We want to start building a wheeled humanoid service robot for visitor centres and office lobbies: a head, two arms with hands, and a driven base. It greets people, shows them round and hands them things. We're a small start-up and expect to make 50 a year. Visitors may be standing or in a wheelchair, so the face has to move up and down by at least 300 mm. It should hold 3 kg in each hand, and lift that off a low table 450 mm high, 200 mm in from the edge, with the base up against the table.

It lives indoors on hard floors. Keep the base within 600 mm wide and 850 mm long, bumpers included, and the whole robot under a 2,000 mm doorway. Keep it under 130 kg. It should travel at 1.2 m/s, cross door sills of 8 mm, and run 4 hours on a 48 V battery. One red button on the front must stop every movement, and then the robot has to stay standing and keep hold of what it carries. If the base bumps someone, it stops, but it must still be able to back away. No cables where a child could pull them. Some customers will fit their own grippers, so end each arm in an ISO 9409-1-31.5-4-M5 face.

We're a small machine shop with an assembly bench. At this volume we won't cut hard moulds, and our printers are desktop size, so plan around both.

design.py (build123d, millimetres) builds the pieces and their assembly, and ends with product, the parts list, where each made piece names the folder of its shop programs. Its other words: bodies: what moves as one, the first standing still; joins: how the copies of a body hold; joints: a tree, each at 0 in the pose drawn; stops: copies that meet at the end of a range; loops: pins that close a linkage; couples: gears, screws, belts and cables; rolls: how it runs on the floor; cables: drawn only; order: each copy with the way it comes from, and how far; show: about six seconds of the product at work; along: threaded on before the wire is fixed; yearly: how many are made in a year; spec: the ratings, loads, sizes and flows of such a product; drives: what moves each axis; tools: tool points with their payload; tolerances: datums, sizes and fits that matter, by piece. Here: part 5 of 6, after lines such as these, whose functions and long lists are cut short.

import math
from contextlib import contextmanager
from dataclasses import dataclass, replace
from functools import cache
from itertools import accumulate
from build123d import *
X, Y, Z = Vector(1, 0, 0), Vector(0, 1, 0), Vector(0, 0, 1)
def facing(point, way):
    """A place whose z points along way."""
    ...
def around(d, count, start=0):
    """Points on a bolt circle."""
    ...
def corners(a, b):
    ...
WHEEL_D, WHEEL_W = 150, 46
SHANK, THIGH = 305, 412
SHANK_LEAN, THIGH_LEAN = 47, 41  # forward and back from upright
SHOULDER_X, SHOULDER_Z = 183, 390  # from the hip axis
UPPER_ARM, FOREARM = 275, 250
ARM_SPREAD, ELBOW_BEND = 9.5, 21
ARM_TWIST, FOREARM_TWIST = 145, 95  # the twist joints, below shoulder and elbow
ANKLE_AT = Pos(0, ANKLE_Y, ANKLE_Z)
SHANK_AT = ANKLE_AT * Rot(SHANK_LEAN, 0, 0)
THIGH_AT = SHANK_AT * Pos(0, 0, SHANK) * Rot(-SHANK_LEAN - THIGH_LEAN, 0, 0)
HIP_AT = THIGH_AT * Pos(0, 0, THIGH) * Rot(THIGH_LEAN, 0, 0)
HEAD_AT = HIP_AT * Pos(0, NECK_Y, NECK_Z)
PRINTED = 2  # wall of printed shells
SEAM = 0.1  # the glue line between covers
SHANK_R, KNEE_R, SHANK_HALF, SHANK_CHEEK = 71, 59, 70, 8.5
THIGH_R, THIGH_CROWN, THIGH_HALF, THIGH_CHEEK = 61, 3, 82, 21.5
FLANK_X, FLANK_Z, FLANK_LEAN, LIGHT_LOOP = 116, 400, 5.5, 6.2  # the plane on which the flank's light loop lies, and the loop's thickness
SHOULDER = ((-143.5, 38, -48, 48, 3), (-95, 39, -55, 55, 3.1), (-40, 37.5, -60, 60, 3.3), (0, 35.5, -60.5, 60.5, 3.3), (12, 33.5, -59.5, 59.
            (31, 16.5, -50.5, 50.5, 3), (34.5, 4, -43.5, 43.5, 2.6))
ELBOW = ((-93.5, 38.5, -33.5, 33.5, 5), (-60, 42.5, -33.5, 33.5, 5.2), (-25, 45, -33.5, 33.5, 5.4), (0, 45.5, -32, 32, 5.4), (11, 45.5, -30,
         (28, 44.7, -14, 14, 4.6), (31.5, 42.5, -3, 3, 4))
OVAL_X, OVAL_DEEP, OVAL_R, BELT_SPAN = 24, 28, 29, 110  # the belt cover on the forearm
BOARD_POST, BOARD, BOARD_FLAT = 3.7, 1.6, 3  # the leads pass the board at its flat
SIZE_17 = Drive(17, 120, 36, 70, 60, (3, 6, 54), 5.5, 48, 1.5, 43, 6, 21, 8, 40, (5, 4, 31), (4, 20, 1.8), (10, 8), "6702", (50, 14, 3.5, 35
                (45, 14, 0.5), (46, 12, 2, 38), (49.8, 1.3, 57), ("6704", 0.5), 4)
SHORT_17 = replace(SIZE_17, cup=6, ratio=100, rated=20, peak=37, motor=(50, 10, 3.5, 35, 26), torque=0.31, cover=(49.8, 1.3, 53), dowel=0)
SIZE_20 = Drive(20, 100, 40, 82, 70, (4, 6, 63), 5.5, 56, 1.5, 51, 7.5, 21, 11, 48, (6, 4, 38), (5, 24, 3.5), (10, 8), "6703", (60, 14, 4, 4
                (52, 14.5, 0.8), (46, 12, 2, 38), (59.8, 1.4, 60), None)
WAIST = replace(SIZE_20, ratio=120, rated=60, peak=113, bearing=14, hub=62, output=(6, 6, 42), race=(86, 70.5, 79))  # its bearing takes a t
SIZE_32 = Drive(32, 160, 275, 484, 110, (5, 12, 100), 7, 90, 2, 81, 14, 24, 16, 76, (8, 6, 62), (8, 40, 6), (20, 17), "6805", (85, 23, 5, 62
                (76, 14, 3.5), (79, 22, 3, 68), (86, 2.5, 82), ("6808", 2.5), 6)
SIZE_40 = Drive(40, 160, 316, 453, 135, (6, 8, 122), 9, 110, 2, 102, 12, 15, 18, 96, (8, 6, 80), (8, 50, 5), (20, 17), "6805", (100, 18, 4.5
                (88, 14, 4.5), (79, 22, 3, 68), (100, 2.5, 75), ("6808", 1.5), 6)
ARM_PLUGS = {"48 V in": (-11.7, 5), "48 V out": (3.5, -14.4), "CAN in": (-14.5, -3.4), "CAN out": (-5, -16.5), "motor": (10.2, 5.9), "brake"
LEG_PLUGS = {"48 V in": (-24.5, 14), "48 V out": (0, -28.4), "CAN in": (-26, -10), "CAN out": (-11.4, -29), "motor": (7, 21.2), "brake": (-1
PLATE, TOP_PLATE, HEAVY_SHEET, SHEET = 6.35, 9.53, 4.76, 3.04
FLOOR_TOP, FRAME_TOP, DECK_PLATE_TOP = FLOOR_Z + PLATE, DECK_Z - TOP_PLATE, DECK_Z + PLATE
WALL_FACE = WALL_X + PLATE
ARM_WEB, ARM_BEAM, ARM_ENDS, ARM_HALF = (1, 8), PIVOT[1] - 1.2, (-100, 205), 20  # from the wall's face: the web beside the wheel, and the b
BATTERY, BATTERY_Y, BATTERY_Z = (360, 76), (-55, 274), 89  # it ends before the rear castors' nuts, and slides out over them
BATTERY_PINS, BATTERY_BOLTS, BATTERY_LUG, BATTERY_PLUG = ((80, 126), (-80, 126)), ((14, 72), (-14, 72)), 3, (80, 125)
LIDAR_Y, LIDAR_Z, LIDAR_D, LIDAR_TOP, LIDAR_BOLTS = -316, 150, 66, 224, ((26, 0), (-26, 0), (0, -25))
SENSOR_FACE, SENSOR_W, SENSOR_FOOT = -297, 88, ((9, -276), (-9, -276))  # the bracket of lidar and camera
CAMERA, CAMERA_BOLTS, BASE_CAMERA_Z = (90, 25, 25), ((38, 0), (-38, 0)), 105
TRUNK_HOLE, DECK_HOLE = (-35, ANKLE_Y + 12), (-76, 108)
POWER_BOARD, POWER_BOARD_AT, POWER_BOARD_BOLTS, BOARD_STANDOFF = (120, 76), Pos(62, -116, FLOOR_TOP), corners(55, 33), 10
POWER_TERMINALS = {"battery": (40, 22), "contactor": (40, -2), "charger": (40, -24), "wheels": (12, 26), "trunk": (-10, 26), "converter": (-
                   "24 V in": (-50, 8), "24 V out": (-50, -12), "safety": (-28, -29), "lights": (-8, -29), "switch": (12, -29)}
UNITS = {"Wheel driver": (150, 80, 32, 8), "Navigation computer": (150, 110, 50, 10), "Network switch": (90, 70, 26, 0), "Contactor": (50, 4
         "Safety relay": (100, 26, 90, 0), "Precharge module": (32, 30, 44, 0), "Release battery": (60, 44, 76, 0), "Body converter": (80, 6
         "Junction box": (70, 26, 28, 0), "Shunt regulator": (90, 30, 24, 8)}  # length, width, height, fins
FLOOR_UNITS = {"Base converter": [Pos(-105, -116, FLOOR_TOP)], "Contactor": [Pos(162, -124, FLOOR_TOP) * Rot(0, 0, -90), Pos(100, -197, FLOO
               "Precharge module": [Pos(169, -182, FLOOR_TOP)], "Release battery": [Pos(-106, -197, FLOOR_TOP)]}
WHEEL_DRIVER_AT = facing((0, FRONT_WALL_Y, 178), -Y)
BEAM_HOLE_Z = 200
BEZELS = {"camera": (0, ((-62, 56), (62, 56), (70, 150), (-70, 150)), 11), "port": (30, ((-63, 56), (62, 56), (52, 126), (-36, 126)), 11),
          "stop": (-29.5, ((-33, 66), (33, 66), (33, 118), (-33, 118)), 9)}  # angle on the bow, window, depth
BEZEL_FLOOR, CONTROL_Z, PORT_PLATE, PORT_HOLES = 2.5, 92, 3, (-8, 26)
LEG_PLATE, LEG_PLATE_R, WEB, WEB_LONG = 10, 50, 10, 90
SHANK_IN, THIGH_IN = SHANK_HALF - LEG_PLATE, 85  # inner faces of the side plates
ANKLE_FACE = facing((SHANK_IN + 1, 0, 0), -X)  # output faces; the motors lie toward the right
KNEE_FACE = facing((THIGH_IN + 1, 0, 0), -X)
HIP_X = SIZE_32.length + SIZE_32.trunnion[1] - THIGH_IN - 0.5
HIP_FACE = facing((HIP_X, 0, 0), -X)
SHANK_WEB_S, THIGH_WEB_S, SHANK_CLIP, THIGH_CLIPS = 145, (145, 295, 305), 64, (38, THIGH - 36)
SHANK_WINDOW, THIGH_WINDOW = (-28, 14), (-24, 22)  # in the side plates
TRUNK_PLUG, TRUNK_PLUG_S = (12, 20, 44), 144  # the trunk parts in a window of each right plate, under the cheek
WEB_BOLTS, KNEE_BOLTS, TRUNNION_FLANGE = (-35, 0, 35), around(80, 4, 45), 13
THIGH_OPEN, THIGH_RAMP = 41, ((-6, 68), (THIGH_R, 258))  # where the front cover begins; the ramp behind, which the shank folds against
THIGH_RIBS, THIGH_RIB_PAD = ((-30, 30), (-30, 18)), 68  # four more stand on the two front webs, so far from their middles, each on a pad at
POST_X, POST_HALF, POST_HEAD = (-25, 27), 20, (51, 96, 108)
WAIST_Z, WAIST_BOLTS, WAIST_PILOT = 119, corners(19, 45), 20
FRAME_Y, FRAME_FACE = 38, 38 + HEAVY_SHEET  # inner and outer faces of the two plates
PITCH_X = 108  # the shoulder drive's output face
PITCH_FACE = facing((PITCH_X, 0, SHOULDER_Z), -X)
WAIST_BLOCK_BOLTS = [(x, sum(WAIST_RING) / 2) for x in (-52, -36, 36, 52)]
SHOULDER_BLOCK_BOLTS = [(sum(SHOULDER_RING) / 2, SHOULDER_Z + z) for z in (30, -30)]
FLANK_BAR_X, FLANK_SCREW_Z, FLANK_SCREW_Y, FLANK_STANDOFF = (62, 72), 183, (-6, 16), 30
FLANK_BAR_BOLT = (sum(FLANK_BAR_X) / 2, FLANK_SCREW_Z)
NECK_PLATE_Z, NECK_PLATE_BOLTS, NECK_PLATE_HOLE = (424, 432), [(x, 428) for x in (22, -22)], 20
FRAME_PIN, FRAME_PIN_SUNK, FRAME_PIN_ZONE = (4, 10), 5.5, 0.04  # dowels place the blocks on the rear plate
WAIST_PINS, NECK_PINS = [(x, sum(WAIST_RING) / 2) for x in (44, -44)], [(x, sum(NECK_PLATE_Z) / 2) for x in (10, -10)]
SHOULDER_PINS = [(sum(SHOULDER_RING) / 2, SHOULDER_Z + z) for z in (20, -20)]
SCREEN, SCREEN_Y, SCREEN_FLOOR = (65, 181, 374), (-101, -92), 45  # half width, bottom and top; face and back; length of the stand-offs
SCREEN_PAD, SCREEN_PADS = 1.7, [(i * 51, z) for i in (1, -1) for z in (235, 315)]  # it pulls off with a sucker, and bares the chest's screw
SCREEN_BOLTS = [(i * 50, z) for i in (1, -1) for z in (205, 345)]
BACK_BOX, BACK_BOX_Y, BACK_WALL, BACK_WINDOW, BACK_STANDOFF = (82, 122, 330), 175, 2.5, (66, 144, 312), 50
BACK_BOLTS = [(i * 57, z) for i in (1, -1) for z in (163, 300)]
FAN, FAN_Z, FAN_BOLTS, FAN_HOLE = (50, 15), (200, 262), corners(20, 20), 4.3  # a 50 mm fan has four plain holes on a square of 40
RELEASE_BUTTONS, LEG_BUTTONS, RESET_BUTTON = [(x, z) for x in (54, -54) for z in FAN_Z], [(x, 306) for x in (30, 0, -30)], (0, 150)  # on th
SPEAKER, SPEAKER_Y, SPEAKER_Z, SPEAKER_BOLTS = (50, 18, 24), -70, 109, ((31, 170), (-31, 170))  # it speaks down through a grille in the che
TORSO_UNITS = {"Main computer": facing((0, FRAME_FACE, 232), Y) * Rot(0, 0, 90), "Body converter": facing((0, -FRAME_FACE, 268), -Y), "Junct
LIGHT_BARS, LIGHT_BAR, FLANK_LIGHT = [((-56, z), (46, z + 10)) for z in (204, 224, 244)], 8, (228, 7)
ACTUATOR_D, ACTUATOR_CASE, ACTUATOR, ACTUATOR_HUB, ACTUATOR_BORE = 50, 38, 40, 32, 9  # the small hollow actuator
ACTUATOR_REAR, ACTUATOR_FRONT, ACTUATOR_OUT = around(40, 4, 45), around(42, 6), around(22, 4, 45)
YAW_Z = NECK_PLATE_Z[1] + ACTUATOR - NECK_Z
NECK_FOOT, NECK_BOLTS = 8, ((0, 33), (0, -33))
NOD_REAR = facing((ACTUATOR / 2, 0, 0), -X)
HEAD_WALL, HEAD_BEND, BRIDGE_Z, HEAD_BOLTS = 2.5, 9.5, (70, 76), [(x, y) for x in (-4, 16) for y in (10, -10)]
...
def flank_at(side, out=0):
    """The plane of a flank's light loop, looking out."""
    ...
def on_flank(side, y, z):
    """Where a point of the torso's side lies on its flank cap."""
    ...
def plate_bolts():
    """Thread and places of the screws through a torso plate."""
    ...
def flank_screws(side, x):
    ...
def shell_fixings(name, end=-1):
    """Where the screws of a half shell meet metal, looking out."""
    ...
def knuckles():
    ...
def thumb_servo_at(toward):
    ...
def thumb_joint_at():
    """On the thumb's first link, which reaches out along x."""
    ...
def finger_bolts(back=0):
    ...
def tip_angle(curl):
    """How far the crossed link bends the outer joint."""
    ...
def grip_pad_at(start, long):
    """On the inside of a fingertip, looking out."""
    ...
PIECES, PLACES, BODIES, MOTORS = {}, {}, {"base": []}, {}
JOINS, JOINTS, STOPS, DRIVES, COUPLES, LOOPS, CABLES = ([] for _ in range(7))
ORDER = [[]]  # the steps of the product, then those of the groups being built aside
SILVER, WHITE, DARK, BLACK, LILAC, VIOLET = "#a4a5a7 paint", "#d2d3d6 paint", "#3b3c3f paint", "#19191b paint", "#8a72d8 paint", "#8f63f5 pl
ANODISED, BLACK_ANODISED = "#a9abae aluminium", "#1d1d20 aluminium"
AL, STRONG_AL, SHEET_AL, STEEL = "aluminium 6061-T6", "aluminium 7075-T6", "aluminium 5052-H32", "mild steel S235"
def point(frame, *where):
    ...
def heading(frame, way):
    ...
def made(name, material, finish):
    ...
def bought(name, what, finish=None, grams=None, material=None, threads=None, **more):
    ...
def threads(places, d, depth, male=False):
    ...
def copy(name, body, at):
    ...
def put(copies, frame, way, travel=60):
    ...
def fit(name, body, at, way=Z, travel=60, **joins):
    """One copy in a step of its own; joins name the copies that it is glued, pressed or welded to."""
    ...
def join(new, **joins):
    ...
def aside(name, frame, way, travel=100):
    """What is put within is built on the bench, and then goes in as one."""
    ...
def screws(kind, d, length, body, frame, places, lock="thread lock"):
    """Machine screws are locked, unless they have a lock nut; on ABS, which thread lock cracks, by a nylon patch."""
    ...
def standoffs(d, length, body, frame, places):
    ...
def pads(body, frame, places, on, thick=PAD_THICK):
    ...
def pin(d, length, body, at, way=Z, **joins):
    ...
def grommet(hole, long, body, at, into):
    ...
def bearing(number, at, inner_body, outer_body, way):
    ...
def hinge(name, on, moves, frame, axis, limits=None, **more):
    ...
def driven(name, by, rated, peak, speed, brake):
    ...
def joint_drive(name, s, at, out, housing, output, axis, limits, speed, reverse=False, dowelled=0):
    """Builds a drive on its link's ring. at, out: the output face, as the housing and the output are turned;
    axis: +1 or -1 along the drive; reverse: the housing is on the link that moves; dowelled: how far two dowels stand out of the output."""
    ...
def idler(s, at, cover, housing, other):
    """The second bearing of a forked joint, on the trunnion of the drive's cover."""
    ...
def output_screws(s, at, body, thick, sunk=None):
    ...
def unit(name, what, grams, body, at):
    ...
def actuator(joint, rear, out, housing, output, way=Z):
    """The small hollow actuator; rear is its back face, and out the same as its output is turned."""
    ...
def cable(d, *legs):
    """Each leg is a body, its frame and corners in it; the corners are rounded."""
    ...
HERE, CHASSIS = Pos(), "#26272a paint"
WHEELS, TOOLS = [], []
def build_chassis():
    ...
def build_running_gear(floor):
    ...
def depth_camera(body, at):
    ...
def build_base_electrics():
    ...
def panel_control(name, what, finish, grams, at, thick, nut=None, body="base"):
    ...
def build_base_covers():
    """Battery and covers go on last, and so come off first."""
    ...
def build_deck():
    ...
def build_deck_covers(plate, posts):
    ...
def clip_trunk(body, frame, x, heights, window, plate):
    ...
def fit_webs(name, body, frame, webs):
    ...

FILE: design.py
def build_leg():
    knee, hip = SHANK_AT * Pos(0, 0, SHANK), THIGH_AT * Pos(0, 0, THIGH)
    cover = joint_drive("ankle", SIZE_40, ANKLE_AT * ANKLE_FACE, SHANK_AT * ANKLE_FACE, "base", "shank", -1, (-SHANK_LEAN, 61 - SHANK_LEAN), 45, dowelled=LEG_PLATE - 1)
    idler(SIZE_40, ANKLE_AT * ANKLE_FACE, cover, "base", "shank")
    with aside("left shank plate", HERE, X, 130):
        left = fit(made("Left shank plate", STRONG_AL, ANODISED), "shank", SHANK_AT)
        joint_drive("knee", SIZE_32, knee * KNEE_FACE, THIGH_AT * KNEE_FACE, "shank", "thigh", -1, (SHANK_LEAN + THIGH_LEAN - 151, SHANK_LEAN + THIGH_LEAN), 60, dowelled=LEG_PLATE - 1)
        webs = fit_webs("Shank web", "shank", SHANK_AT, shank_webs())
        screws("Countersunk", 5, 20, "shank", SHANK_AT, web_bolts(shank_webs(), SHANK_HALF))
    output_screws(SIZE_40, SHANK_AT * ANKLE_FACE, "shank", LEG_PLATE - 1)
    right = fit(made("Right shank plate", STRONG_AL, ANODISED), "shank", SHANK_AT, -X, 20)
    screws("Countersunk", 5, 20, "shank", SHANK_AT, web_bolts(shank_webs(), -SHANK_HALF))
    at = knee * facing((-SHANK_HALF, 0, 0), -X)
    trunnion = fit(made("Knee trunnion", STRONG_AL, BLACK_ANODISED), "shank", at, Z, 10)
    screws("Countersunk", 6, 20, "shank", at, on_z(TRUNNION_FLANGE, KNEE_BOLTS))
    inner, _ = bearing("6808", at * Pos(0, 0, THIGH_IN + 0.5 - SHANK_HALF), "shank", "thigh", Z)
    join(trunnion, press=inner)
    clip_trunk("shank", SHANK_AT, -SHANK_HALF, [SHANK_CLIP], SHANK_WINDOW, right)
    for web, at, word, way in zip(webs, shank_webs(), ("Front", "Rear"), (Vector(0, -0.3, 1), Vector(0, 1, 0.1))):
        held = pads("shank", SHANK_AT * at, on_z(WEB, corners(38, 30)), web)
        fit(made(f"{word} shank cover", "ABS", SILVER), "shank", SHANK_AT, way, 150, glue=held)
    for side, hand, plate in ((1, "Left", left), (-1, "Right", right)):
        held = pads("shank", SHANK_AT, on_x(side * SHANK_HALF, ((-34, 64), (28, 64), (-12, 212)), side), plate)
        fit(made(f"{hand} shank cheek", "ABS", SILVER), "shank", SHANK_AT * beside(side * SHANK_HALF), Z, 30, glue=held)
    with aside("left thigh plate", HERE, X, 200):
        left = fit(made("Left thigh plate", STRONG_AL, ANODISED), "thigh", THIGH_AT)
        fit(made("Hip hub", STRONG_AL, BLACK_ANODISED), "thigh", hip * HIP_FACE, Z, 10)
        with aside("hip", HERE, -X, 20):
            fit(made("Hip yoke", STRONG_AL, BLACK_ANODISED), "pelvis", HIP_AT)
            at = HIP_AT * HIP_FACE * Rot(0, 0, 180)
            idler(SIZE_32, at, joint_drive("hip", SIZE_32, at, hip * HIP_FACE, "pelvis", "thigh", -1, (-58 - THIGH_LEAN, 104 - THIGH_LEAN), 60, True), "pelvis", "thigh")
        output_screws(SIZE_32, hip * HIP_FACE, "thigh", THIGH_IN + LEG_PLATE - HIP_X)
        webs = fit_webs("Thigh web", "thigh", THIGH_AT, thigh_webs())
        screws("Countersunk", 5, 20, "thigh", THIGH_AT, web_bolts(thigh_webs(), THIGH_IN + LEG_PLATE))
    output_screws(SIZE_32, THIGH_AT * KNEE_FACE, "thigh", LEG_PLATE - 1)
    right = fit(made("Right thigh plate", STRONG_AL, ANODISED), "thigh", THIGH_AT, -X, 20)
    screws("Countersunk", 5, 20, "thigh", THIGH_AT, web_bolts(thigh_webs(), -THIGH_IN - LEG_PLATE))
    clip_trunk("thigh", THIGH_AT, -THIGH_IN - LEG_PLATE, THIGH_CLIPS, THIGH_WINDOW, right)
    with aside("hip hood", hip, Z, 180):
        hood = fit(made("Hip hood", "ABS", SILVER), "thigh", hip)
        guard = fit(made("Hip slot guard", "resin", LILAC), "thigh", hip, Vector(0, -0.05, 1), 120, glue=hood)
    screws("Cap", 4, 12, "thigh", hip, hood_screws(), "nylon patch")
    fit(made("Hip sill", "resin", LILAC), "thigh", hip, -Y, 10, glue=guard)
    face = thigh_webs()[0].position.Y - WEB
    ribs = {THIGH_OPEN + PAD / 2 - 2: []}
    for web, middle, heights in zip(webs, THIGH_WEB_S, THIGH_RIBS):
        ribs |= {middle + up: pads("thigh", THIGH_AT, on_y(face, [(side * THIGH_RIB_PAD, middle + up) for side in (1, -1)], -1), web) for up in heights}
    with aside("thigh front", THIGH_AT, -Y, 30):
        cover = fit(made("Thigh front cover", "ABS", SILVER), "thigh", THIGH_AT)
        for height, held in ribs.items():
            fit(made("Thigh cover rib", "resin", SILVER), "thigh", THIGH_AT * Pos(0, 0, height), Y, 15, glue=[cover, *held])
    fit(made("Thigh rear cover", "ABS", SILVER), "thigh", THIGH_AT, Y, 60, glue=pads("thigh", THIGH_AT * thigh_webs()[2], on_z(WEB, corners(50, 30)), webs[2], FOAM_PAD))
    for side, plate in ((1, left), (-1, right)):
        held = pads("thigh", THIGH_AT, on_x(side * (THIGH_IN + LEG_PLATE), ((22, 62), (-22, 62), (22, 218), (-22, 218), (22, 352), (-22, 352)), side), plate)
        fit(made("Thigh cheek", "ABS", SILVER), "thigh", THIGH_AT * beside(side * THIGH_HALF), Z, 30, glue=held)


def frame_pins(points, into):
    for at in on_y(FRAME_Y - FRAME_PIN_SUNK, points):
        pin(*FRAME_PIN, "torso", HIP_AT * at, press=into)


def frame_screws(thread, points, plate=HIP_AT):
    screws("Cap", thread, 2 * thread + 4, "torso", plate, on_y(FRAME_FACE, points))

def build_torso():
    waist, sides = HIP_AT * Pos(0, 0, WAIST_Z), (HIP_AT, HIP_AT * Rot(0, 0, 180))
    with aside("waist", HERE, Z, 20):
        frame_pins(WAIST_PINS, fit(made("Waist block", AL, ANODISED), "torso", HIP_AT))
        joint_drive("waist", WAIST, waist, waist, "torso", "pelvis", 1, (-174, 174), 90, True)
        fit(made("Waist hub", STRONG_AL, BLACK_ANODISED), "pelvis", HIP_AT, -Z, 10)
        output_screws(WAIST, waist, "pelvis", WAIST_Z - POST_HEAD[2])
    screws("Cap", 6, 20, "pelvis", HIP_AT, on_z(WAIST_Z + 1, WAIST_BOLTS))
    with aside("torso frame", HERE, Y, 90):
        fit(made("Torso plate", SHEET_AL, ANODISED), "torso", HIP_AT)
        for side, word, frame in zip((1, -1), ("left", "right"), sides):
            sided = lambda points: [(side * x, z) for x, z in points]
            with aside(f"{word} shoulder drive", HERE, -Y, 20):
                frame_pins(sided(SHOULDER_PINS), fit(made("Shoulder block", AL, ANODISED), "torso", frame))
                at = frame * PITCH_FACE
                joint_drive(f"{word} shoulder pitch", SIZE_20, at, at, "torso", f"{word} shoulder", side, (-178, 178), 150)
            frame_screws(5, sided(SHOULDER_BLOCK_BOLTS))
            fit(made("Flank bar", AL, ANODISED), "torso", HIP_AT * Pos(0, 0, FLANK_SCREW_Z) * Rot(0, 90 - 90 * side, 0) * Pos(0, 0, -FLANK_SCREW_Z), X, 20)
            frame_screws(5, sided([FLANK_BAR_BOLT]))
        with aside("neck drive", HERE, -Y, 90):
            plate = fit(made("Neck plate", AL, ANODISED), "torso", HIP_AT)
            frame_pins(NECK_PINS, plate)
            grommet(NECK_PLATE_HOLE, 8, "torso", HIP_AT * facing((0, 0, NECK_PLATE_Z[0]), -Z), plate)
            at = HIP_AT * Pos(0, 0, NECK_PLATE_Z[1])
            actuator("neck yaw", at, at, "torso", "neck")
            screws("Countersunk", 4, 14, "torso", HIP_AT, on_z(NECK_PLATE_Z[0], ACTUATOR_REAR, -1))
        frame_screws(4, NECK_PLATE_BOLTS)
    frame_screws(5, WAIST_BLOCK_BOLTS)
    fit(made("Torso plate", SHEET_AL, ANODISED), "torso", sides[1], Y, 20)
    for thread, points in plate_bolts():
        frame_screws(thread, points, sides[1])
    for name, what, grams in (("Main computer", "embedded AI computer 24 V 60 W with heat sink and two GMSL2 inputs", 900), ("Body converter", "DC-DC converter 48 V to 24 V 150 W", 210),
                              ("Junction box", "harness junction box with five mini blade fuses 58 V 5 A and terminals for the release buttons", 60)):
        unit(name, what, grams, "torso", HIP_AT * TORSO_UNITS[name])
    with aside("speaker", HERE, -Y, 40):
        holder = fit(made("Speaker grille", "resin", SILVER), "torso", HIP_AT)
        fit(bought("Speaker", "boxed speaker 50 x 18 x 24 with amplifier, 24 V 5 W, with a self-adhesive gasket", "black plastic", 40, "cased electronics"), "torso", HIP_AT * Pos(0, SPEAKER_Y, SPEAKER_Z), Z, 25, glue=holder)
    screws("Cap", 4, 8, "torso", HIP_AT, on_y(-FRAME_FACE - 4, SPEAKER_BOLTS, -1))
    standoffs(4, SCREEN_FLOOR, "torso", HIP_AT, on_y(-FRAME_FACE, SCREEN_BOLTS, -1))
    standoffs(4, BACK_STANDOFF, "torso", HIP_AT, on_y(FRAME_FACE, BACK_BOLTS))
    for side in (1, -1):
        standoffs(3, FLANK_STANDOFF, "torso", HIP_AT, on_x(side * FLANK_BAR_X[1], [(y, FLANK_SCREW_Z) for y in FLANK_SCREW_Y], side))
    with aside("chest", HERE, -Y, 120):
        shell = fit(made("Chest shell", "ABS", SILVER), "torso", HIP_AT)
        holder = fit(made("Screen frame", "resin", BLACK), "torso", HIP_AT, Y, 30, glue=shell)
    screws("Countersunk", 4, 12, "torso", HIP_AT, on_y(SCREEN_Y[1], SCREEN_BOLTS, -1))
    held = pads("torso", HIP_AT, on_y(SCREEN_Y[1], SCREEN_PADS, -1), holder, SCREEN_PAD)
    fit(bought("Screen", "touch screen module 9 inch, 130 x 193, 24 V 6 W", "#2c2d2f plastic", 330, "glass and steel"), "torso", HIP_AT, -Y, 20, glue=held)
    with aside("back", HERE, Y, 130):
        case = fit(made("Back box", "resin", SILVER), "torso", HIP_AT)
        for z in FAN_Z:
            at = HIP_AT * facing((0, BACK_BOX_Y - BACK_WALL - FAN[1], z), Y)
            fit(bought("Fan", "fan 50 x 15, 24 V 1.5 W", "black plastic", 28, "PBT"), "torso", at, -Z, 20)
            screws("Cap", 4, 25, "torso", at, on_z(FAN[1] + BACK_WALL, FAN_BOLTS), None)
            put([copy(bought("Lock nut M4", "ISO10511 M4", "zinc steel"), "torso", at * place) for place in on_z(0, FAN_BOLTS, -1)], at, -Z, 10)
        for at in on_y(BACK_BOX_Y, [*RELEASE_BUTTONS, *LEG_BUTTONS]):
            panel_control("Release button", "flush hold-to-run push button 22 mm, 24 V 3 A", "#d9b21f plastic", 25, HIP_AT * at, BACK_WALL, body="torso")
        panel_control("Reset button", "flush push button 22 mm, 24 V 3 A", "#2f62b8 plastic", 25, HIP_AT * on_y(BACK_BOX_Y, [RESET_BUTTON])[0], BACK_WALL, body="torso")
        fit(made("Back shell", "ABS", SILVER), "torso", HIP_AT, -Y, 30, glue=case)
    screws("Cap", 4, 12, "torso", HIP_AT, on_y(FRAME_FACE + BACK_STANDOFF + 4, BACK_BOLTS))
    for side, hand in ((1, "Left"), (-1, "Right")):
        at = HIP_AT * flank_at(side, LIGHT_LOOP)
        with aside(f"{hand.lower()} flank", HERE, X * side, 30):
            cap = fit(made(f"{hand} flank cap", "ABS", "#6a6b70 paint"), "torso", at)
            carrier = fit(made(f"{hand} light bar carrier", "resin", VIOLET), "torso", at, -Z, 20, glue=cap)
            fit(bought("Flank light", "LED module 24 V 2 W, violet, self-adhesive", "white plastic", 4, "FR4"), "torso", at * Pos(*on_flank(side, 0, FLANK_LIGHT[0]), FLANK_LIGHT[1]) * Rot(180, 0, 0), Z, 10, glue=carrier)
            loop = at * (Pos(0, 0, SEAM - LIGHT_LOOP) if side > 0 else Pos(0, 0, -SEAM) * Rot(0, 180, 0))
            ring = fit(made("Light loop", "acrylic", VIOLET), "torso", loop, Z * -side, 15, glue=cap)
            fit(bought("Loop light strip", "flexible LED strip 6 wide, 24 V 3 W, violet, self-adhesive", "white plastic", 9, "silicone"), "torso", loop, Z * -side, 15, glue=ring)
        screws("Cap", 3, 12, "torso", at, flank_screws(side, FLANK_BAR_X[1] + FLANK_STANDOFF + 5))


def build_head():
    grommet(ACTUATOR_BORE, 8, "neck", HEAD_AT * Pos(0, 0, YAW_Z + NECK_FOOT), fit(made("Neck bracket", AL, BLACK_ANODISED), "neck", HEAD_AT, Z, 10))
    screws("Countersunk", 4, 16, "neck", HEAD_AT, on_z(YAW_Z + NECK_FOOT, ACTUATOR_OUT))
    actuator("neck pitch", HEAD_AT * NOD_REAR, HEAD_AT * NOD_REAR, "neck", "head")
    screws("Countersunk", 4, 12, "neck", HEAD_AT, on_x(ACTUATOR / 2 + 7, ACTUATOR_REAR))
    fit(made("Head bracket", SHEET_AL, "aluminium"), "head", HEAD_AT, -X, 20)
    screws("Cap", 4, 14, "head", HEAD_AT, on_x(-ACTUATOR / 2 - PLATE, ACTUATOR_OUT, -1))
    fit(made("Neck sleeve", "resin", SILVER), "neck", HEAD_AT, Z, 150)
    screws("Cap", 3, 12, "neck", HEAD_AT, on_z(YAW_Z + NECK_FOOT + 4, NECK_BOLTS))
    with aside("skull", HEAD_AT, Z, 100):
        skull = [fit(made("Right skull half", "resin", SILVER), "head", HEAD_AT)]
        skull.append(fit(made("Left skull half", "resin", SILVER), "head", HEAD_AT, X, 20, glue=skull))
    screws("Cap", 4, 12, "head", HEAD_AT, on_z(BRIDGE_Z[1], HEAD_BOLTS))
    at = HEAD_AT * facing((0, HEAD_CAMERA_Y, sum(FOREHEAD_SLOT[1:]) / 2), -Y)
    depth_camera("head", at)
    screws("Tapping", 2.9, 13, "head", at, on_z(5, CAMERA_BOLTS))
    with aside("visor", HEAD_AT, Vector(0, -1, 0.5), 160):
        visor = fit(made("Visor", "resin", DARK), "head", HEAD_AT * Rot(-VISOR_LEAN, 0, 0), glue=skull)
        fit(bought("Microphone array", "four-microphone array module, USB 5 V, with self-adhesive sealing rings", "black plastic", 12, "FR4"), "head", HEAD_AT * Pos(0, 0, MICROPHONE_Z), -Z, 15, glue=visor)
    strip = copy(bought("Head light strip", "flexible silicone LED strip 8 wide, 24 V 4 W, violet, self-adhesive", "#a78bfa plastic", 25, "silicone"), "head", HEAD_AT)
    ORDER[-1].append({"put": [strip], "in_place": "wound"})  # it is laid into its groove from the reel
    join(strip, glue=skull)
    hinge("neck yaw", "torso", "neck", HEAD_AT, Z, (-70, 70))
    hinge("neck pitch", "neck", "head", HEAD_AT, X, (-27, 27))


def close_shells(name, body, frame, pieces=None, ring=None):
    """ring: name and height of the light line at the shells' lower edge."""
    for end in (-1, 1):
        half, way = (frame, Y * end) if pieces else (frame * Rot(0, 0, 90 + 90 * end), -Y)
        shell = fit(made(pieces[end] if pieces else f"{name.title()} shell", "resin", SILVER), body, half, way, 60)
        if ring:
            fit(made(ring[0], "acrylic", VIOLET), body, half * Pos(0, 0, ring[1] - ARM_RING + 1), way, 60, glue=shell)
        for at in shell_fixings(name, end):
            screws("Cap", SHELL_SCREW, 5, body, frame, [at * Pos(0, 0, SHELL_SEAT)])


def coupler(body, at, on):
    fit(bought("Camera coupler", "MMCX coaxial plug and jack, 3.6 across, in a self-adhesive clip", "black plastic", 1.5, "brass and polyamide"), body, at, Z, 8, glue=on)


def arm_frames(side):
    shoulder = HIP_AT * Rot(0, 0, 90 - 90 * side) * Pos(SHOULDER_X, 0, SHOULDER_Z)
    upper = shoulder * Rot(0, -ARM_SPREAD, 0)
    elbow = upper * Pos(0, 0, -UPPER_ARM)
    forearm = elbow * Rot(-side * ELBOW_BEND, 0, 0)
    return shoulder, upper, elbow, forearm, forearm * Pos(0, 0, -FOREARM)


def build_arm(side, word, hub):
    link, upper, elbow, forearm, wrist = arm_frames(side)
    shoulder_body, upper_body, elbow_body, forearm_body = (f"{word} {part}" for part in ("shoulder", "upper arm", "elbow", "forearm"))
    ring = fit(made("Shoulder link", STRONG_AL, BLACK_ANODISED), shoulder_body, link, clamp=hub)
    fit(made("Shoulder clamp", STRONG_AL, BLACK_ANODISED), shoulder_body, link, Z, 30, clamp=hub)
    screws("Cap", 6, 16, shoulder_body, link, on_z(HUB_CLAMP_SEAT, HUB_CLAMP_BOLTS))  # they stay a turn loose until the arm is on its hub
    roll = link * ROLL_FACE * Rot(0, 0, 30)
    cover = joint_drive(f"{word} shoulder roll", SIZE_17, roll, upper * ROLL_FACE, shoulder_body, upper_body, -1, (-5 - ARM_SPREAD, 120 - ARM_SPREAD), 150, dowelled=ROLL_CHEEK - ROLL_Y)
    fit(made("Shoulder sleeve", "ABS", SILVER), shoulder_body, link, Y, 70, glue=ring)
    idler(SIZE_17, roll, cover, shoulder_body, upper_body)
    fit(made("Roll drive cheek", STRONG_AL, ANODISED), upper_body, upper, -Y, 20)
    output_screws(SIZE_17, upper * ROLL_FACE, upper_body, ROLL_CHEEK - ROLL_Y)
    fit(made("Roll bearing cheek", STRONG_AL, ANODISED), upper_body, upper, Y, 20)
    twist = upper * Pos(0, 0, TWIST_Z)
    with aside(f"{word} twist drive", upper, -Z, 80):
        fit(made("Twist plate", STRONG_AL, ANODISED), upper_body, upper)
        coupler(upper_body, upper * TWIST_COUPLER, joint_drive(f"{word} arm twist", SHORT_17, twist, twist, upper_body, elbow_body, side, (-178, 178), 180))
    screws("Cap", 4, 16, upper_body, upper, on_z(TWIST_PLATE[0], CHEEK_BOLTS, -1))
    close_shells("shoulder", upper_body, upper, ring=("Upper arm ring", SHOULDER[0][0]))
    grommet(10, 8, elbow_body, twist * facing((0, 0, -8), -Z), fit(made("Elbow carrier", STRONG_AL, ANODISED), elbow_body, elbow, -Z, 10))
    output_screws(SHORT_17, twist, elbow_body, 8)
    with aside(f"{word} elbow drive", elbow, -Z, 40):
        fit(made("Elbow barrel", STRONG_AL, "#b4b5b8 aluminium"), elbow_body, elbow)
        at = elbow * ELBOW_FACE * Rot(0, 0, 180)
        idler(SHORT_17, at, joint_drive(f"{word} elbow", SHORT_17, at, forearm * ELBOW_FACE, elbow_body, forearm_body, side, (-60 - ELBOW_BEND, 115 - ELBOW_BEND), 180), elbow_body, forearm_body)
    for out in (1, -1):
        screws("Cap", 5, 16, elbow_body, elbow, on_x(out * (CARRIER_LEG[1] - 5.5), CARRIER_BOLTS, out))
    close_shells("biceps", elbow_body, elbow)
    fit(made("Elbow drive cheek", STRONG_AL, ANODISED), forearm_body, forearm, X, 10)
    output_screws(SHORT_17, forearm * ELBOW_FACE, forearm_body, ELBOW_CHEEK[1] - ELBOW_X)
    fit(made("Elbow bearing cheek", STRONG_AL, ANODISED), forearm_body, forearm, -X, 10)
    with aside(f"{word} forearm drive", forearm, -Z, 20):
        grommet(20, 8, forearm_body, forearm * Pos(0, 0, FOREARM_PLATE[1]), fit(made("Forearm plate", STRONG_AL, ANODISED), forearm_body, forearm))
        at = forearm * facing((0, 0, FOREARM_PLATE[0]), -Z)
        actuator(f"{word} forearm twist", at, at, forearm_body, f"{word} cuff")
        screws("Countersunk", 4, 14, forearm_body, forearm, on_z(FOREARM_PLATE[1], ACTUATOR_REAR))
    for out in (1, -1):
        screws("Countersunk", 4, 12, forearm_body, forearm, on_x(out * ELBOW_FOOT[1], ELBOW_BOLTS, out))
        screws("Countersunk", 4, 10, forearm_body, forearm, on_x(out * ELBOW_FOOT[1], [ELBOW_TAIL], out))
    close_shells("elbow", forearm_body, forearm, ring=("Forearm ring", ELBOW[0][0]))
    hinge(f"{word} forearm twist", forearm_body, f"{word} cuff", forearm, Z * side, (-178, 178))
    build_wrist(side, word, wrist)


def mount_arm(side, word):
    body, torso = f"{word} shoulder", HIP_AT * Rot(0, 0, 90 - 90 * side)
    with aside(f"{word} shoulder hub", torso, X, 60):
        hub = fit(made("Shoulder hub", STRONG_AL, BLACK_ANODISED), body, torso * PITCH_FACE)
        for p in HUB_PINS:
            pin(6, 16, body, torso * PITCH_FACE * Pos(*p, -HUB_FLANGE - 8), -Z, press=hub)
    output_screws(SIZE_20, torso * PITCH_FACE, body, HUB_FLANGE, SIZE_20.output[0] + 0.5)
    fit(bought("Arm plug", "keyed hybrid connector pair 12 x 22 with crimp contacts: 2 x 10 A, 3 signal and 1 coaxial", "black plastic", 5, "polyamide"),
        body, torso * facing((PITCH_X + HUB_FLANGE + HUB_SPIGOT[1] - ARM_PLUG[1], 0, SHOULDER_Z), X), Z, 25, press=hub)
    with aside(f"{word} arm", torso, X, 60):
        build_arm(side, word, hub)
    screws("Cap", 5, 14, body, torso, on_z(SHOULDER_Z + LINK_NECK / 2 - 5.5, [(HUB_SCREW_X, 0)]))


def build_wrist(side, word, at):
    cuff, wrist, hand, pulley_body, pitch = (f"{word} {part}" for part in ("cuff", "wrist", "hand", "wrist pulley", "wrist pitch"))
    axis, motor = at * facing((0, 0, 0), X), at * Pos(0, 0, BELT_SPAN) * facing((0, 0, 0), X)
    under = FOREARM - FOREARM_TWIST - 12
    grommet(ACTUATOR_BORE, 12, cuff, at * facing((0, 0, under), -Z), fit(made("Forearm frame", STRONG_AL, BLACK_ANODISED), cuff, at, -Z, 10))
    screws("Countersunk", 4, 20, cuff, at, on_z(under, ACTUATOR_OUT, -1))
    rear = motor * Pos(0, 0, WEB_X[0] - HEAVY_SHEET - ACTUATOR_CASE)
    with aside(f"{word} pitch motor", at, -X, 30):
        slide = fit(made("Motor slide", SHEET_AL, BLACK_ANODISED), cuff, at)
        coupler(cuff, at * CUFF_COUPLER, actuator(pitch, rear, rear, cuff, pulley_body, -Z))
        screws("Countersunk", 3, 10, cuff, motor, on_z(WEB_X[0], ACTUATOR_FRONT))
        fit(bought("Forearm converter", "DC-DC converter 48 V to 24 V 150 W, sixteenth brick with base plate, on thermal tape", "#2b2c30 paint", 30, "cased electronics"),
            cuff, at * facing((WEB_X[0] - HEAVY_SHEET, 0, HAND_SUPPLY_Z), -X) * Rot(0, 0, 90), Z, 15, glue=slide)
    screws("Cap", 4, 10, cuff, at, on_x(WEB_X[1], SLIDE_BOLTS))
    rollers = "crossed roller bearing 20 x 36 x 8, sealed"
    rings = [copy(bought(f"Wrist bearing {ring} ring", rollers, "bright steel", 20, "bearing steel"), body, axis * Pos(0, 0, WRIST_BEARING_X)) for ring, body in (("inner", wrist), ("outer", cuff))]
    put(rings, at, -X, 20)
    clamp = axis * Pos(0, 0, WRIST_BEARING_X) * Rot(180, 0, 0)
    fit(made("Bearing clamp", SHEET_AL, BLACK_ANODISED), cuff, clamp, Z, 10)
    screws("Countersunk", 3, 10, cuff, clamp, on_z(SHEET, CLAMP_BOLTS))
    servo, roll = "servo actuator 44 x 58, 24 V, strain wave size 11, 100 to 1, 7.5 N m, with driver, brake, release input and absolute encoder", at * Pos(SERVO_X, 0)
    with aside(f"{word} wrist", at, -X, 20):
        pair = [copy(bought("Wrist servo case", servo, BLACK_ANODISED, 305, "aluminium", threads(on_x(SERVO_FLAT, SERVO_BOLTS), 4, 7)), wrist, at),
                copy(bought("Wrist servo output", servo, BLACK_ANODISED, 35, "steel", threads(on_y(-WRIST_LEG[0], SERVO_OUT, -1), 3, 7.9)), hand, at)]
        put(pair, at, Z)
        holder = fit(made("Wrist holder", STRONG_AL, BLACK_ANODISED), wrist, at, X, 10)
        for p in STUB_PINS:
            pin(3, 8, wrist, axis * Pos(*p, WRIST_BEARING_X + WRIST_BEARING[2] + STUB_PILOT - 4.1), press=holder)
        screws("Countersunk", 4, 10, wrist, at, on_x(HOLDER_BACK, SERVO_BOLTS))
        join(pair[0], press=bearing(SERVO_IDLER, roll * facing((0, WRIST_LEG[0] + 0.3, 0), Y), wrist, hand, Z)[0])
        for place in on_y(SERVO_PIN - SERVO_PIN_OUT - WRIST_LEG[0], SERVO_PINS, -1):  # the dowels slide in, so the servo's gear takes no press force
            pin(3, SERVO_PIN, hand, at * place)
        leg = fit(made("Wrist drive leg", STRONG_AL, BLACK_ANODISED), hand, at, -Y, 10)
        screws("Countersunk", 3, 12, hand, at, on_y(-WRIST_LEG[1], SERVO_OUT, -1))
        with aside(f"{word} wrist flange", at, Y, 10):
            flange = fit(made("Wrist flange", STRONG_AL, BLACK_ANODISED), hand, at)
            grommet(9, 7, hand, at * Pos(0, 0, FLANGE_BAR[1]), flange)
            for end in (1, -1):
                for place in on_y(end * (WRIST_LEG[0] - 4), LEG_PINS, end):
                    pin(3, 10, hand, at * place, press=flange)
        fit(made("Wrist bearing leg", STRONG_AL, BLACK_ANODISED), hand, at, Y, 10)
        for end in (1, -1):
            screws("Countersunk", 4, 14, hand, at, on_y(end * WRIST_LEG[1], LEG_BOLTS, end))
        coupler(hand, at * WRIST_COUPLER, leg)
    sold = "timing pulley GT3 5 mm, 28 teeth, 15 wide, hub machined to order"
    lower = fit(bought("Wrist pulley", sold, "aluminium", 46, "aluminium"), wrist, axis, Z, 10)
    screws("Cap", 3, 12, wrist, axis, on_z(WRIST_BEARING_X + WRIST_BEARING[2] + 6, STUB_BOLTS))
    fit(bought("Stub sleeve", "silicone sleeving for the wrist's leads", "white plastic", 0.2, "silicone rubber"), wrist, axis * Pos(0, 0, WRIST_BEARING_X + WRIST_BEARING[2] + 6), Z, 18, press=holder)
    upper = fit(bought("Motor pulley", f"{sold}, flanged", "aluminium", 68, "aluminium"), pulley_body, motor, Z, 15)
    screws("Cap", 4, 20, pulley_body, rear, on_z(ACTUATOR + 12, ACTUATOR_OUT))
    belt = copy(bought("Wrist belt", "timing belt GT3 5 mm, 360 long, 15 wide", "black rubber", 22, "rubber"), cuff, at)
    ORDER[-1].append({"put": [belt], "in_place": "wound"})  # it goes on with the motor's pulley, and the slide then tensions it
    close_shells("cuff", cuff, at, {-1: "Cuff shell A", 1: "Cuff shell B"})
    cover = at * beside(OVAL_X)
    fit(made("Belt cover", "resin", SILVER), cuff, cover, Z, 30)
    screws("Tapping", 2.9, 13, cuff, cover, on_z(0, OVAL_BOLTS, -1))
    hinge(pitch, cuff, wrist, at, X * -side, (-90, 90))
    hinge(pulley_body, cuff, pulley_body, motor, Z * -side)
    COUPLES.append({"follows": pulley_body, "drive": pitch, "between": [upper, lower], "belt": belt})
    hinge(f"{word} wrist roll", wrist, hand, roll, Y, (-60, 60))
    driven(f"{word} wrist roll", pair, 7.5, 11, 200, True)
    with aside(f"{word} adapter", at, -Z, 15):
        adapter = fit(made("Hand adapter", AL, BLACK_ANODISED), hand, at)
        pin(5, 12, hand, at * Pos(*FLANGE_PIN, FLANGE_Z - 7), press=adapter)
    screws("Cap", 5, 18, hand, at, on_z(ADAPTER_END, FLANGE_BOLTS, -1))
    with aside(f"{word} hand", at, -Z, 40):
        build_hand(-side, word, at)
    screws("Cap", 5, 16, hand, at, on_x(COLLAR_D / 2 - 1.5, [(0, COLLAR_SCREW_Z)]))


def finger_servo(joint, at, curl, on, moves, limits, way=Z):
    what = "worm gear micro servo 11 x 16, 24 V, 0.8 N m, with encoder"
    pair = [copy(bought("Finger servo case", what, "#1d1d20 plastic", 24, "steel and polyamide", threads(finger_bolts(), 2, 4)), on, at), copy(bought("Finger servo output", what, "grey steel", 2, "steel"), moves, at * Rot(0, 0, curl))]
    put(pair, at, way, 45)
    hinge(joint, on, moves, at, Z, (limits[0] - curl, limits[1] - curl))
    driven(joint, pair, 0.8, 1.2, 90, False)  # its worm locks itself, so that the grip holds without power
    return pair[1]


def knuckle_plates(body, at, digit):
    name = made("Knuckle plate", "stainless steel 304", "#2a2a2d paint")
    return [fit(name, body, at * Pos(0, 0, z), way, 5, glue=digit) for z, way in ((FORK[1] - KNUCKLE_PLATE[3], Z), (-FORK[1], -Z))]


def finger_key(body, at, hub, plates):
    fit(bought("Finger key", "parallel key DIN 6885 B 4 x 4 x 14", "grey steel", 1.8, "steel"), body, at, Z, 16, press=hub, glue=plates)


def grip_pad(body, at, digit):
    fit(bought("Grip pad", "self-adhesive silicone pad 16 x 7 x 1.6", "black rubber", 0.2, "silicone rubber"), body, at, Z, 5, glue=digit)


def build_hand(toward, word, wrist):
    hand, palm = f"{word} hand", wrist * Pos(0, 0, PALM_Z)
    frame = fit(made("Hand frame", "stainless steel 304", "stainless steel"), hand, palm)
    grommet(7, 3, hand, palm * facing((PALM_HOLE, 0, PALM_TOP - PRINTED - HAND_SHEET), -Z), frame)
    for name, knuckle in list(zip(("index", "middle", "ring", "little"), knuckles()[::-toward])):
        name, at = f"{word} {name} finger", palm * knuckle
        first = at * Rot(0, 0, FINGER_CURL)
        second = first * Pos(PHALANX, 0) * Rot(0, 0, tip_angle(FINGER_CURL))
        root, tip = at * Pos(LINK_ROOT), second * Pos(LINK_TIP)
        toward_tip = (root.inverse() * tip).position
        with aside(name, palm, -X, 20):
            hub = finger_servo(name, at, FINGER_CURL, hand, name, (0, 80))
            fit(made("Finger link", "stainless steel 304", "stainless steel"), f"{name} link", root * Rot(0, 0, math.degrees(math.atan2(toward_tip.Y, toward_tip.X))), Z, 5)
            with aside(f"{name} tip", at, -Z, 8):
                distal = fit(made("Distal phalanx", "resin", BLACK), f"{name} tip", second)
                pin(2, 8, f"{name} tip", tip * Pos(0, 0, FORK[0] - 8.15), glue=distal)
                grip_pad(f"{name} tip", second * grip_pad_at(*FINGERTIP), distal)
            proximal = fit(made("Proximal phalanx", "resin", BLACK), name, first, -Y, 20)
            finger_key(name, first, hub, knuckle_plates(name, first, proximal))
            pin(2, 14, name, second * Pos(0, 0, -FORK[1]), glue=proximal)
        screws("Cap", 2, 6, hand, at, finger_bolts(HAND_SHEET))
        hinge(f"{name} tip", name, f"{name} tip", second, Z)
        hinge(f"{name} link", hand, f"{name} link", root, Z)
        LOOPS.append({"between": [f"{name} link", f"{name} tip"], "at": point(tip, 0, 0, sum(LINK_Z) / 2), "axis": heading(at, Z)})
    swing, base = palm * thumb_servo_at(toward), f"{word} thumb base"
    hub = finger_servo(f"{word} thumb swing", swing, THUMB_SWING, hand, base, (15, 100), Y)
    screws("Cap", 2, 6, hand, swing, finger_bolts(HAND_SHEET))
    fit(bought("Hand controller", "six-channel servo hand controller 24 V 3 A, CAN, self-adhesive", "green plastic", 8, "FR4"), hand, palm * facing((HAND_X + FINGER_SERVO[2], 0, -44), -X), Z, 15, glue=frame)
    TOOLS.append({"on": fit(made(f"{word.title()} palm", "resin", BLACK), hand, palm, Z, 110), "at": point(palm, *GRASP), "payload_kg": 3})
    reach = palm * Pos(HAND_X, toward * THUMB_Y, THUMB_Z) * Rot(0, 0, toward * (90 + THUMB_SWING))
    with aside(f"{word} thumb", reach, X, 30):
        metacarpal, joint = fit(made("Thumb metacarpal", "resin", BLACK), base, reach), reach * thumb_joint_at()
        bend = finger_servo(f"{word} thumb", joint, THUMB_CURL, base, f"{word} thumb", (0, 68), X)
        screws("Cap", 2, 5, base, joint, finger_bolts(1.5))
        bent, plates = joint * Rot(0, 0, THUMB_CURL), knuckle_plates(base, reach, metacarpal)
        phalanx = fit(made("Thumb phalanx", "resin", BLACK), f"{word} thumb", bent, X, 15)
        finger_key(f"{word} thumb", bent, bend, knuckle_plates(f"{word} thumb", bent, phalanx))
        grip_pad(f"{word} thumb", bent * grip_pad_at(*THUMB_TIP), phalanx)
    finger_key(base, reach, hub, plates)
    sleeve = bought("Palm sleeve", "steel spacer sleeve 5 x 3.2 x 2", "zinc steel", 0.2, "steel")
    put([copy(sleeve, hand, palm * at) for at in on_z(PALM_TOP, PALM_BOLTS)], palm, Z, 5)
    with aside(f"{word} collar", wrist, Z, 10):
        collar = fit(made("Hand collar", AL, BLACK_ANODISED), hand, wrist)
        fit(made("Collar tab", "stainless steel 304", BLACK), hand, wrist, -Z, 10, glue=collar)
    screws("Cap", 3, 30, hand, wrist, on_z(COLLAR_Z + 2, PALM_BOLTS))
    holder = fit(made("Wrist camera holder", "resin", BLACK), hand, wrist, -X, 15)
    screws("Cap", 4, 14, hand, wrist, on_x(HOLDER_SEAT, [(0, COLLAR_SCREW_Z)], -1))
    at = wrist * Pos(WRIST_CAMERA_X - WRIST_CAMERA[0] / 2, 0, WRIST_CAMERA_Z)
    fit(bought("Wrist camera", "stereo camera module 22 x 26 x 20, GMSL2, 12 V 1.5 W over its coaxial lead, MMCX socket", "#2a2a2d paint", 22, "aluminium"), hand, at, -X, 30, glue=holder)


build_running_gear(build_chassis())
build_base_electrics()
DECK = build_deck()
build_leg()
build_torso()
build_head()
mount_arm(1, "left")
mount_arm(-1, "right")
build_base_covers()
build_deck_covers(*DECK)


# ================================================================ cables
CAMERA_LEAD, BESIDE = 1.6, 2.4  # a wrist camera's coaxial lead runs so far beside the arm's harness


def terminal(name, rise):
    """Up from a terminal of the power board."""
    x, y, z = POWER_BOARD_AT.position + Vector(*POWER_TERMINALS[name], BOARD_STANDOFF + BOARD)
    return (x, y, z), (x, y, rise)

def onto(name, x, y, rise):
    """Down to a socket on a unit that stands on the floor."""
    return (x, y, rise), (x, y, FLOOR_TOP + UNITS[name][2])


def to_control(bezel_name, u, depth):
    angle, _, floor = BEZELS[bezel_name]
    return "base", on_bow(angle), (u, floor + depth + 25, CONTROL_Z + 6), (u, floor + depth + 12, CONTROL_Z), (u, floor + depth, CONTROL_Z)


def to_deck(lane, x, layer=0):
    """From the front bay over the battery, and up to a unit under the rear step."""
    hole_x, hole_y, low, high = DECK_HOLE[0] + 6 * lane, DECK_HOLE[1] - 5.5 * layer, BEAM_HOLE_Z + 5.5 * layer, 252 + 4.5 * layer
    return ((-160 + 8 * lane, -110, 165), (-160 + 8 * lane, -40, low - 5), (hole_x, 30, low), (hole_x, hole_y, low), (hole_x, hole_y, high), (hole_x, 150, high), (x, 166, 264), (x, 183, 264))


def from_board(s):
    """From the socket beside the board's hole to the axis, which leads to the output."""
    z, (x, y) = s.motor_z + s.board_z + BOARD + 1.6, ARM_PLUGS["48 V out"]
    return (x, y + 4.4, z), (0, 0, z + 3)


def into_cover(s):
    z = s.motor_z + cable_mouth(s)[0]
    return (-s.cover[0] / 2 - 3, 0, z), (-s.cover[0] / 2 + 2.5, 0, z)


def across_board(s, d, y):
    """The way of a lead that has no plug at this drive: from the cover's mouth, past the board's flat, and under the cover's end."""
    mouth, over = s.motor_z + cable_mouth(s)[0], s.length - s.cover[1] - d / 2 - 0.05
    return (2.5 - s.cover[0] / 2, y, mouth), (BOARD_FLAT - s.board[0] / 2 - d / 2, y, over), (-s.board[1] / 2 - 3, y, over)


def wire_drive(name, trunk=None, mouth="in", onward=True):
    """The loose cores under a drive's cover, which pass the board at its flat. A leg's trunk comes in by the cover's mouth and goes on by its trunnion, or the other way;
    with no mouth, an arm's harness comes in by the trunnion."""
    s, frame, body = MOTORS[name]
    plugs, top, face = LEG_PLUGS if trunk else ARM_PLUGS, s.board_z + BOARD, frame * Pos(0, 0, -s.motor_z)
    edge, under, over, lead_x = BOARD_FLAT - s.board[0] / 2 - 1.2, s.board_z - BOARD_POST, s.cover[2] - s.cover[1] - s.core / 2 - 0.05, lead_hole(s)[0]
    down_to = lambda plug, d: ((plugs[plug][0] - 4, plugs[plug][1], over), (*plugs[plug], top + (5 if d > 2 else 1.5)))

    def cores(d, count, points, *more, bunched=()):
        """They lie in a bunch, and then in a row."""
        for k, p in enumerate(around(1.16 * d, count, 90)):
            cable(d, (body, frame * Pos(p), *bunched), (body, frame * Pos(0, ((count - 1) / 2 - k) * d), *points), *more)

    cores(s.core, 3, ((edge, 4, under + 2), (edge, 4, over), *down_to("motor", s.core)), bunched=((lead_x, 0, s.stack[1] + s.motor[2]), (lead_x, 0, under + 0.6)))
    cores(1, 2, ((lead_x + 1.5, 0, under - 7), (lead_x, 0, under + 0.6), (edge, 9, under + 2), (edge, 9, over), *down_to("brake", 1)) if trunk else ((*plugs["brake"], under), (*plugs["brake"], s.board_z - 1.5)))
    for kind, d, y in (("48 V", s.core, 0), ("CAN", 1, -s.core - 1.2)):  # the release core goes with the CAN pair, and is left out
        for way in ("in", "out"):
            plug = f"{kind} {way}"
            if way == mouth:
                cores(d, 2, ((2.5 - s.cover[0] / 2, y, cable_mouth(s)[0]), (edge, y, over), *down_to(plug, d)))
            elif trunk:
                cores(d, 2, (down_to(plug, d)[1], (0.7 * plugs[plug][0], 0.7 * plugs[plug][1], over)), trunk)
            elif way == "in":
                cores(d, 2, ((-3, y, over), *down_to(plug, d)))
            elif kind == "CAN" and onward:
                cores(d, 2, (down_to(plug, d)[1], (plugs[plug][0], plugs[plug][1] + 4, top + 2.6)), (body, face, from_board(s)[0]))
    if trunk:  # the logic rail and Ethernet pass the board by
        cable(3, (body, face, *across_board(s, 3, -3)), trunk)


def wire_base():
    base = lambda d, *points: cable(d, ("base", HERE, *points))
    under_driver = WHEEL_DRIVER_AT.position.Z - UNITS["Wheel driver"][1] / 2 + 3
    (plug_x, plug_z), beam_x, over = BATTERY_PLUG, -DECK_HOLE[0], BATTERY_Z + BATTERY[1] + 7.5
    base(8, *terminal("battery", 150), (112, -94, 185), (115, -40, 185), (beam_x, 40, BEAM_HOLE_Z), (beam_x, 105, BEAM_HOLE_Z), (plug_x, 150, over), (plug_x, BATTERY_Y[1] + 42, over), (plug_x, BATTERY_Y[1] + 42, plug_z - 13),
         (plug_x, BATTERY_Y[1] + 14, plug_z - 13))
    base(4, (75, -84, 197), (128, -84, 197), (128, -40, 197), (beam_x - 7, 40, 204), (beam_x - 7, 98, 204), (UNITS["Shunt regulator"][0] / 2, 98, 204))
    base(3, (-37, -81, under_driver), (-37, -81, 118), (-100, -105, 125), *to_deck(-0.5, -78, 1))  # CAN to the wheel driver
    beside_trunk = [(TRUNK_HOLE[0] - 5, TRUNK_HOLE[1], z) for z in (255, 205.5)]
    cable(3, ("base", ANKLE_AT * ANKLE_FACE * Pos(0, 0, 2), *into_cover(SIZE_40)[::-1]),  # Ethernet, which goes on in the trunk
          ("base", HERE, *beside_trunk, (DECK_HOLE[0] + 3, 55, 205.5), *to_deck(0.5, 0, 1)[3:6], (87.5, 160, 255), (87.5, 183, 255)))
    (x1, y1, _), (x2, y2, _) = (at.position for at in FLOOR_UNITS["Contactor"])  # the two are in series
    base(5, *terminal("contactor", 122), *onto("Contactor", x1, y1 + 14, 122))
    base(5, *onto("Contactor", x1, y1 - 14, 122)[::-1], *onto("Contactor", x2 + 14, y2, 122))
    base(5, *onto("Contactor", x2 - 14, y2, 122)[::-1], *terminal("contactor", 122)[::-1])
    base(3, *onto("Contactor", x1 - 12, y1, 160)[::-1], (150, -90, 165), (140, -40, 192), (beam_x + 4, 40, 207.5), (beam_x + 4, 96, 207.5), (UNITS["Shunt regulator"][0] / 2, 96, 209))  # the first one's mirror contact to the dump input
    (x3, y3, _), (x4, y4, _) = (FLOOR_UNITS[name][0].position for name in ("Precharge module", "Release battery"))
    for way in (1, -1):  # the precharge module lies across the second contactor
        base(3, *onto("Precharge module", x3 + 8 * way, y3 + 5, 113 - 3 * way)[::-1], *onto("Contactor", x2 + 14 * way, y2 + 12, 113 - 3 * way))
    base(6, *terminal("wheels", 85), (37, -81, 110), (37, -81, under_driver))
    base(5, *terminal("converter", 98), *onto("Base converter", -48, -95, 98))
    base(5, *terminal("24 V in", 98), *onto("Base converter", -48, -112, 98))
    base(4, *terminal("safety", 146), *onto("Safety relay", 30, -196, 146))
    base(4, *onto("Safety relay", 12, -196, 154)[::-1], (x1 + 12, -196, 154), *onto("Contactor", x1 + 12, y1, 154))  # each contactor's coil and its mirror contact's feedback
    base(4, *onto("Safety relay", 20, -204, 144)[::-1], *onto("Contactor", x2, y2 - 12, 144))
    base(3, *onto("Safety relay", 42, -192, 140)[::-1], *onto("Precharge module", x3, y3 - 8, 140))
    base(4, *onto("Safety relay", -23, -196, 146)[::-1], (-29, -120, 146), (-29, -100, 124), (-29, -81, 124), (-29, -81, under_driver))  # safe torque off, direction and speed
    base(3, *onto("Base converter", -125, -140, 128)[::-1], *onto("Release battery", x4 - 19, y4 + 10, 128))  # it is kept charged
    base(3, *onto("Release battery", x4 + 18, y4 + 12, 134)[::-1], (-70, -168, 134), (x2 - 20, -168, 134), *onto("Contactor", x2, y2, 134))  # through the second contactor's mirror contact, and back
    base(3, *onto("Release battery", x4 + 25, y4, 128)[::-1], (x4 + 25, -135, 128), (-90, -108, 120))  # the release supply, the reset button's cores and the wheels' release join the trunk
    base(3, *onto("Safety relay", -42, -192, 142)[::-1], (-55, -135, 142), (-70, -106, 120))
    base(3, (-20, -81, under_driver), (-20, -81, 116), (-50, -103, 120))
    base(5, *terminal("24 V out", 112), (-60, -135, 125), *to_deck(0, -70))
    for name, u, depth, lane in (("charger", PORT_HOLES[0], 22, 128), ("switch", PORT_HOLES[1], 26, 140)):
        cable(4, ("base", HERE, *terminal(name, 104), (lane, -160, 104), (lane, -225, 104)), to_control("port", u, depth - PORT_PLATE))
    cable(4, ("base", HERE, *onto("Safety relay", -15, -200, 144)[::-1], (-70, -222, 144), (-105, -238, 112)), to_control("stop", 0, BEZEL_FLOOR + 38))
    base(3, *onto("Safety relay", 0, -196, 140)[::-1], (0, -225, 140), (34, -250, 100), (34, -338, 60), (10, -349, 52), (10, -349, FLOOR_TOP + 3))
    base(3, *onto("Safety relay", -33, -196, 142)[::-1], (-115, -192, 142), (-180, -150, 136), (-180, -100, 100), (-150, -55, 76), (-142, 150, 52), (-142, 216, 50), (-60, 218, 50), (-10, 300, 56), (-10, 364, 56), (-10, 364, FLOOR_TOP + 3))
    base(4, (-10, LIDAR_Y + LIDAR_D / 2 - 1.5, 165), (-10, -255, 165), (-130, -190, 160), *to_deck(-1, -107))
    base(4, (0, SENSOR_FACE, BASE_CAMERA_Z), (0, -270, BASE_CAMERA_Z), (-125, -185, 148), *to_deck(1, -33))
    base(4, (5, 235, 270), (30, 235, 270), (45, 215, 258), (65, 215, 258))
    for side, word in ((1, "left"), (-1, "right")):
        cable(7, ("base", HERE, (side * 8, -81, under_driver), (side * 8, -81, 106), (side * 135, -81, 106), (side * 172, -76, WHEEL_D / 2)),
              (f"{word} wheel arm", HERE, (side * 180, 0, WHEEL_D / 2), (side * (WALL_FACE + ARM_WEB[1] - 5), 0, WHEEL_D / 2)))
        base(3, *terminal("lights", 142), (side * 70, -220, 157), (side * 235, -215, 157), (side * 256, -215, 157))
    for side, x, y in ((1, 36, -190), (-1, -42, -203)):  # the side edges, in series with the front one
        base(3, *onto("Safety relay", x, y, 146)[::-1], (side * 225, -203, 146), (side * 250, -176, 110), (side * 250, -176, FLOOR_TOP + 3))


def wire_leg():
    ankle, knee, hip = ANKLE_AT * ANKLE_FACE, SHANK_AT * Pos(0, 0, SHANK), THIGH_AT * Pos(0, 0, THIGH)
    on_board = lambda s, face: face.position.X - s.motor_z - s.board_z - BOARD - 4
    at_mouth = lambda s, face: face.position.X - s.motor_z - cable_mouth(s)[0]
    under_shank, under_thigh, off = -SHANK_HALF - PAD_THICK / 2, -THIGH_IN - LEG_PLATE - PAD_THICK / 2, 12
    cable(6, ("base", HERE, *terminal("trunk", 120), (-115, -112, 120), (-115, -80, 185), (-110, -10, 185), (*TRUNK_HOLE, 190), (*TRUNK_HOLE, 255), (-45, 43, 286)), ("base", ankle, *into_cover(SIZE_40)))
    cable(4, ("base", HERE, *terminal("trunk logic", 112), (10, -104, 115), (-30, -101, 120)))  # joins the trunk
    ends = (("base", SHANK_AT, (on_board(SIZE_40, ANKLE_FACE), 0, -off)), ("shank", THIGH_AT, (on_board(SIZE_32, KNEE_FACE), 0, -off)), ("pelvis", hip, (on_board(SIZE_32, HIP_FACE), 0, off)))
    low, high = (TRUNK_PLUG_S + way * TRUNK_PLUG[2] / 2 for way in (-1, 1))
    cable(5, ends[0], ("shank", SHANK_AT, (under_shank, 0, -off), (under_shank, 0, low - 10), (under_shank + 1.5, 0, low)))
    cable(5, ("shank", SHANK_AT, (4 - SHANK_HALF, 0, high), (at_mouth(SIZE_32, KNEE_FACE), 0, high + 30)), ("shank", knee * KNEE_FACE, *into_cover(SIZE_32)))
    cable(5, ends[1], ("thigh", THIGH_AT, (under_thigh, 0, -off), (under_thigh, 0, low - 25), (under_thigh + 1.5, 6, low)))
    cable(5, ("thigh", THIGH_AT, (under_thigh + 1.5, 6, high), (under_thigh, 0, high + 20), (under_thigh, 0, THIGH + off)), ends[2])
    for name, end, mouth in zip(("ankle", "knee", "hip"), ends, ("in", "in", "out")):
        wire_drive(name, end, mouth)
    x = at_mouth(SIZE_32, HIP_FACE)
    cable(5, ("pelvis", HIP_AT, (x, 0, 41), (x, 0, 53.5), (-33, 0, 53.5), (-22, 0, 63), (0, 0, 67), (0, 0, 200)), ("torso", HIP_AT, (0, 0, 224), *from_junction(0, 0)[::-1]))


def from_junction(x, up):
    """From the back of the junction box into the frame."""
    z = TORSO_UNITS["Junction box"].position.Z + up
    return (x, FRAME_FACE, z), (x, 0, z)
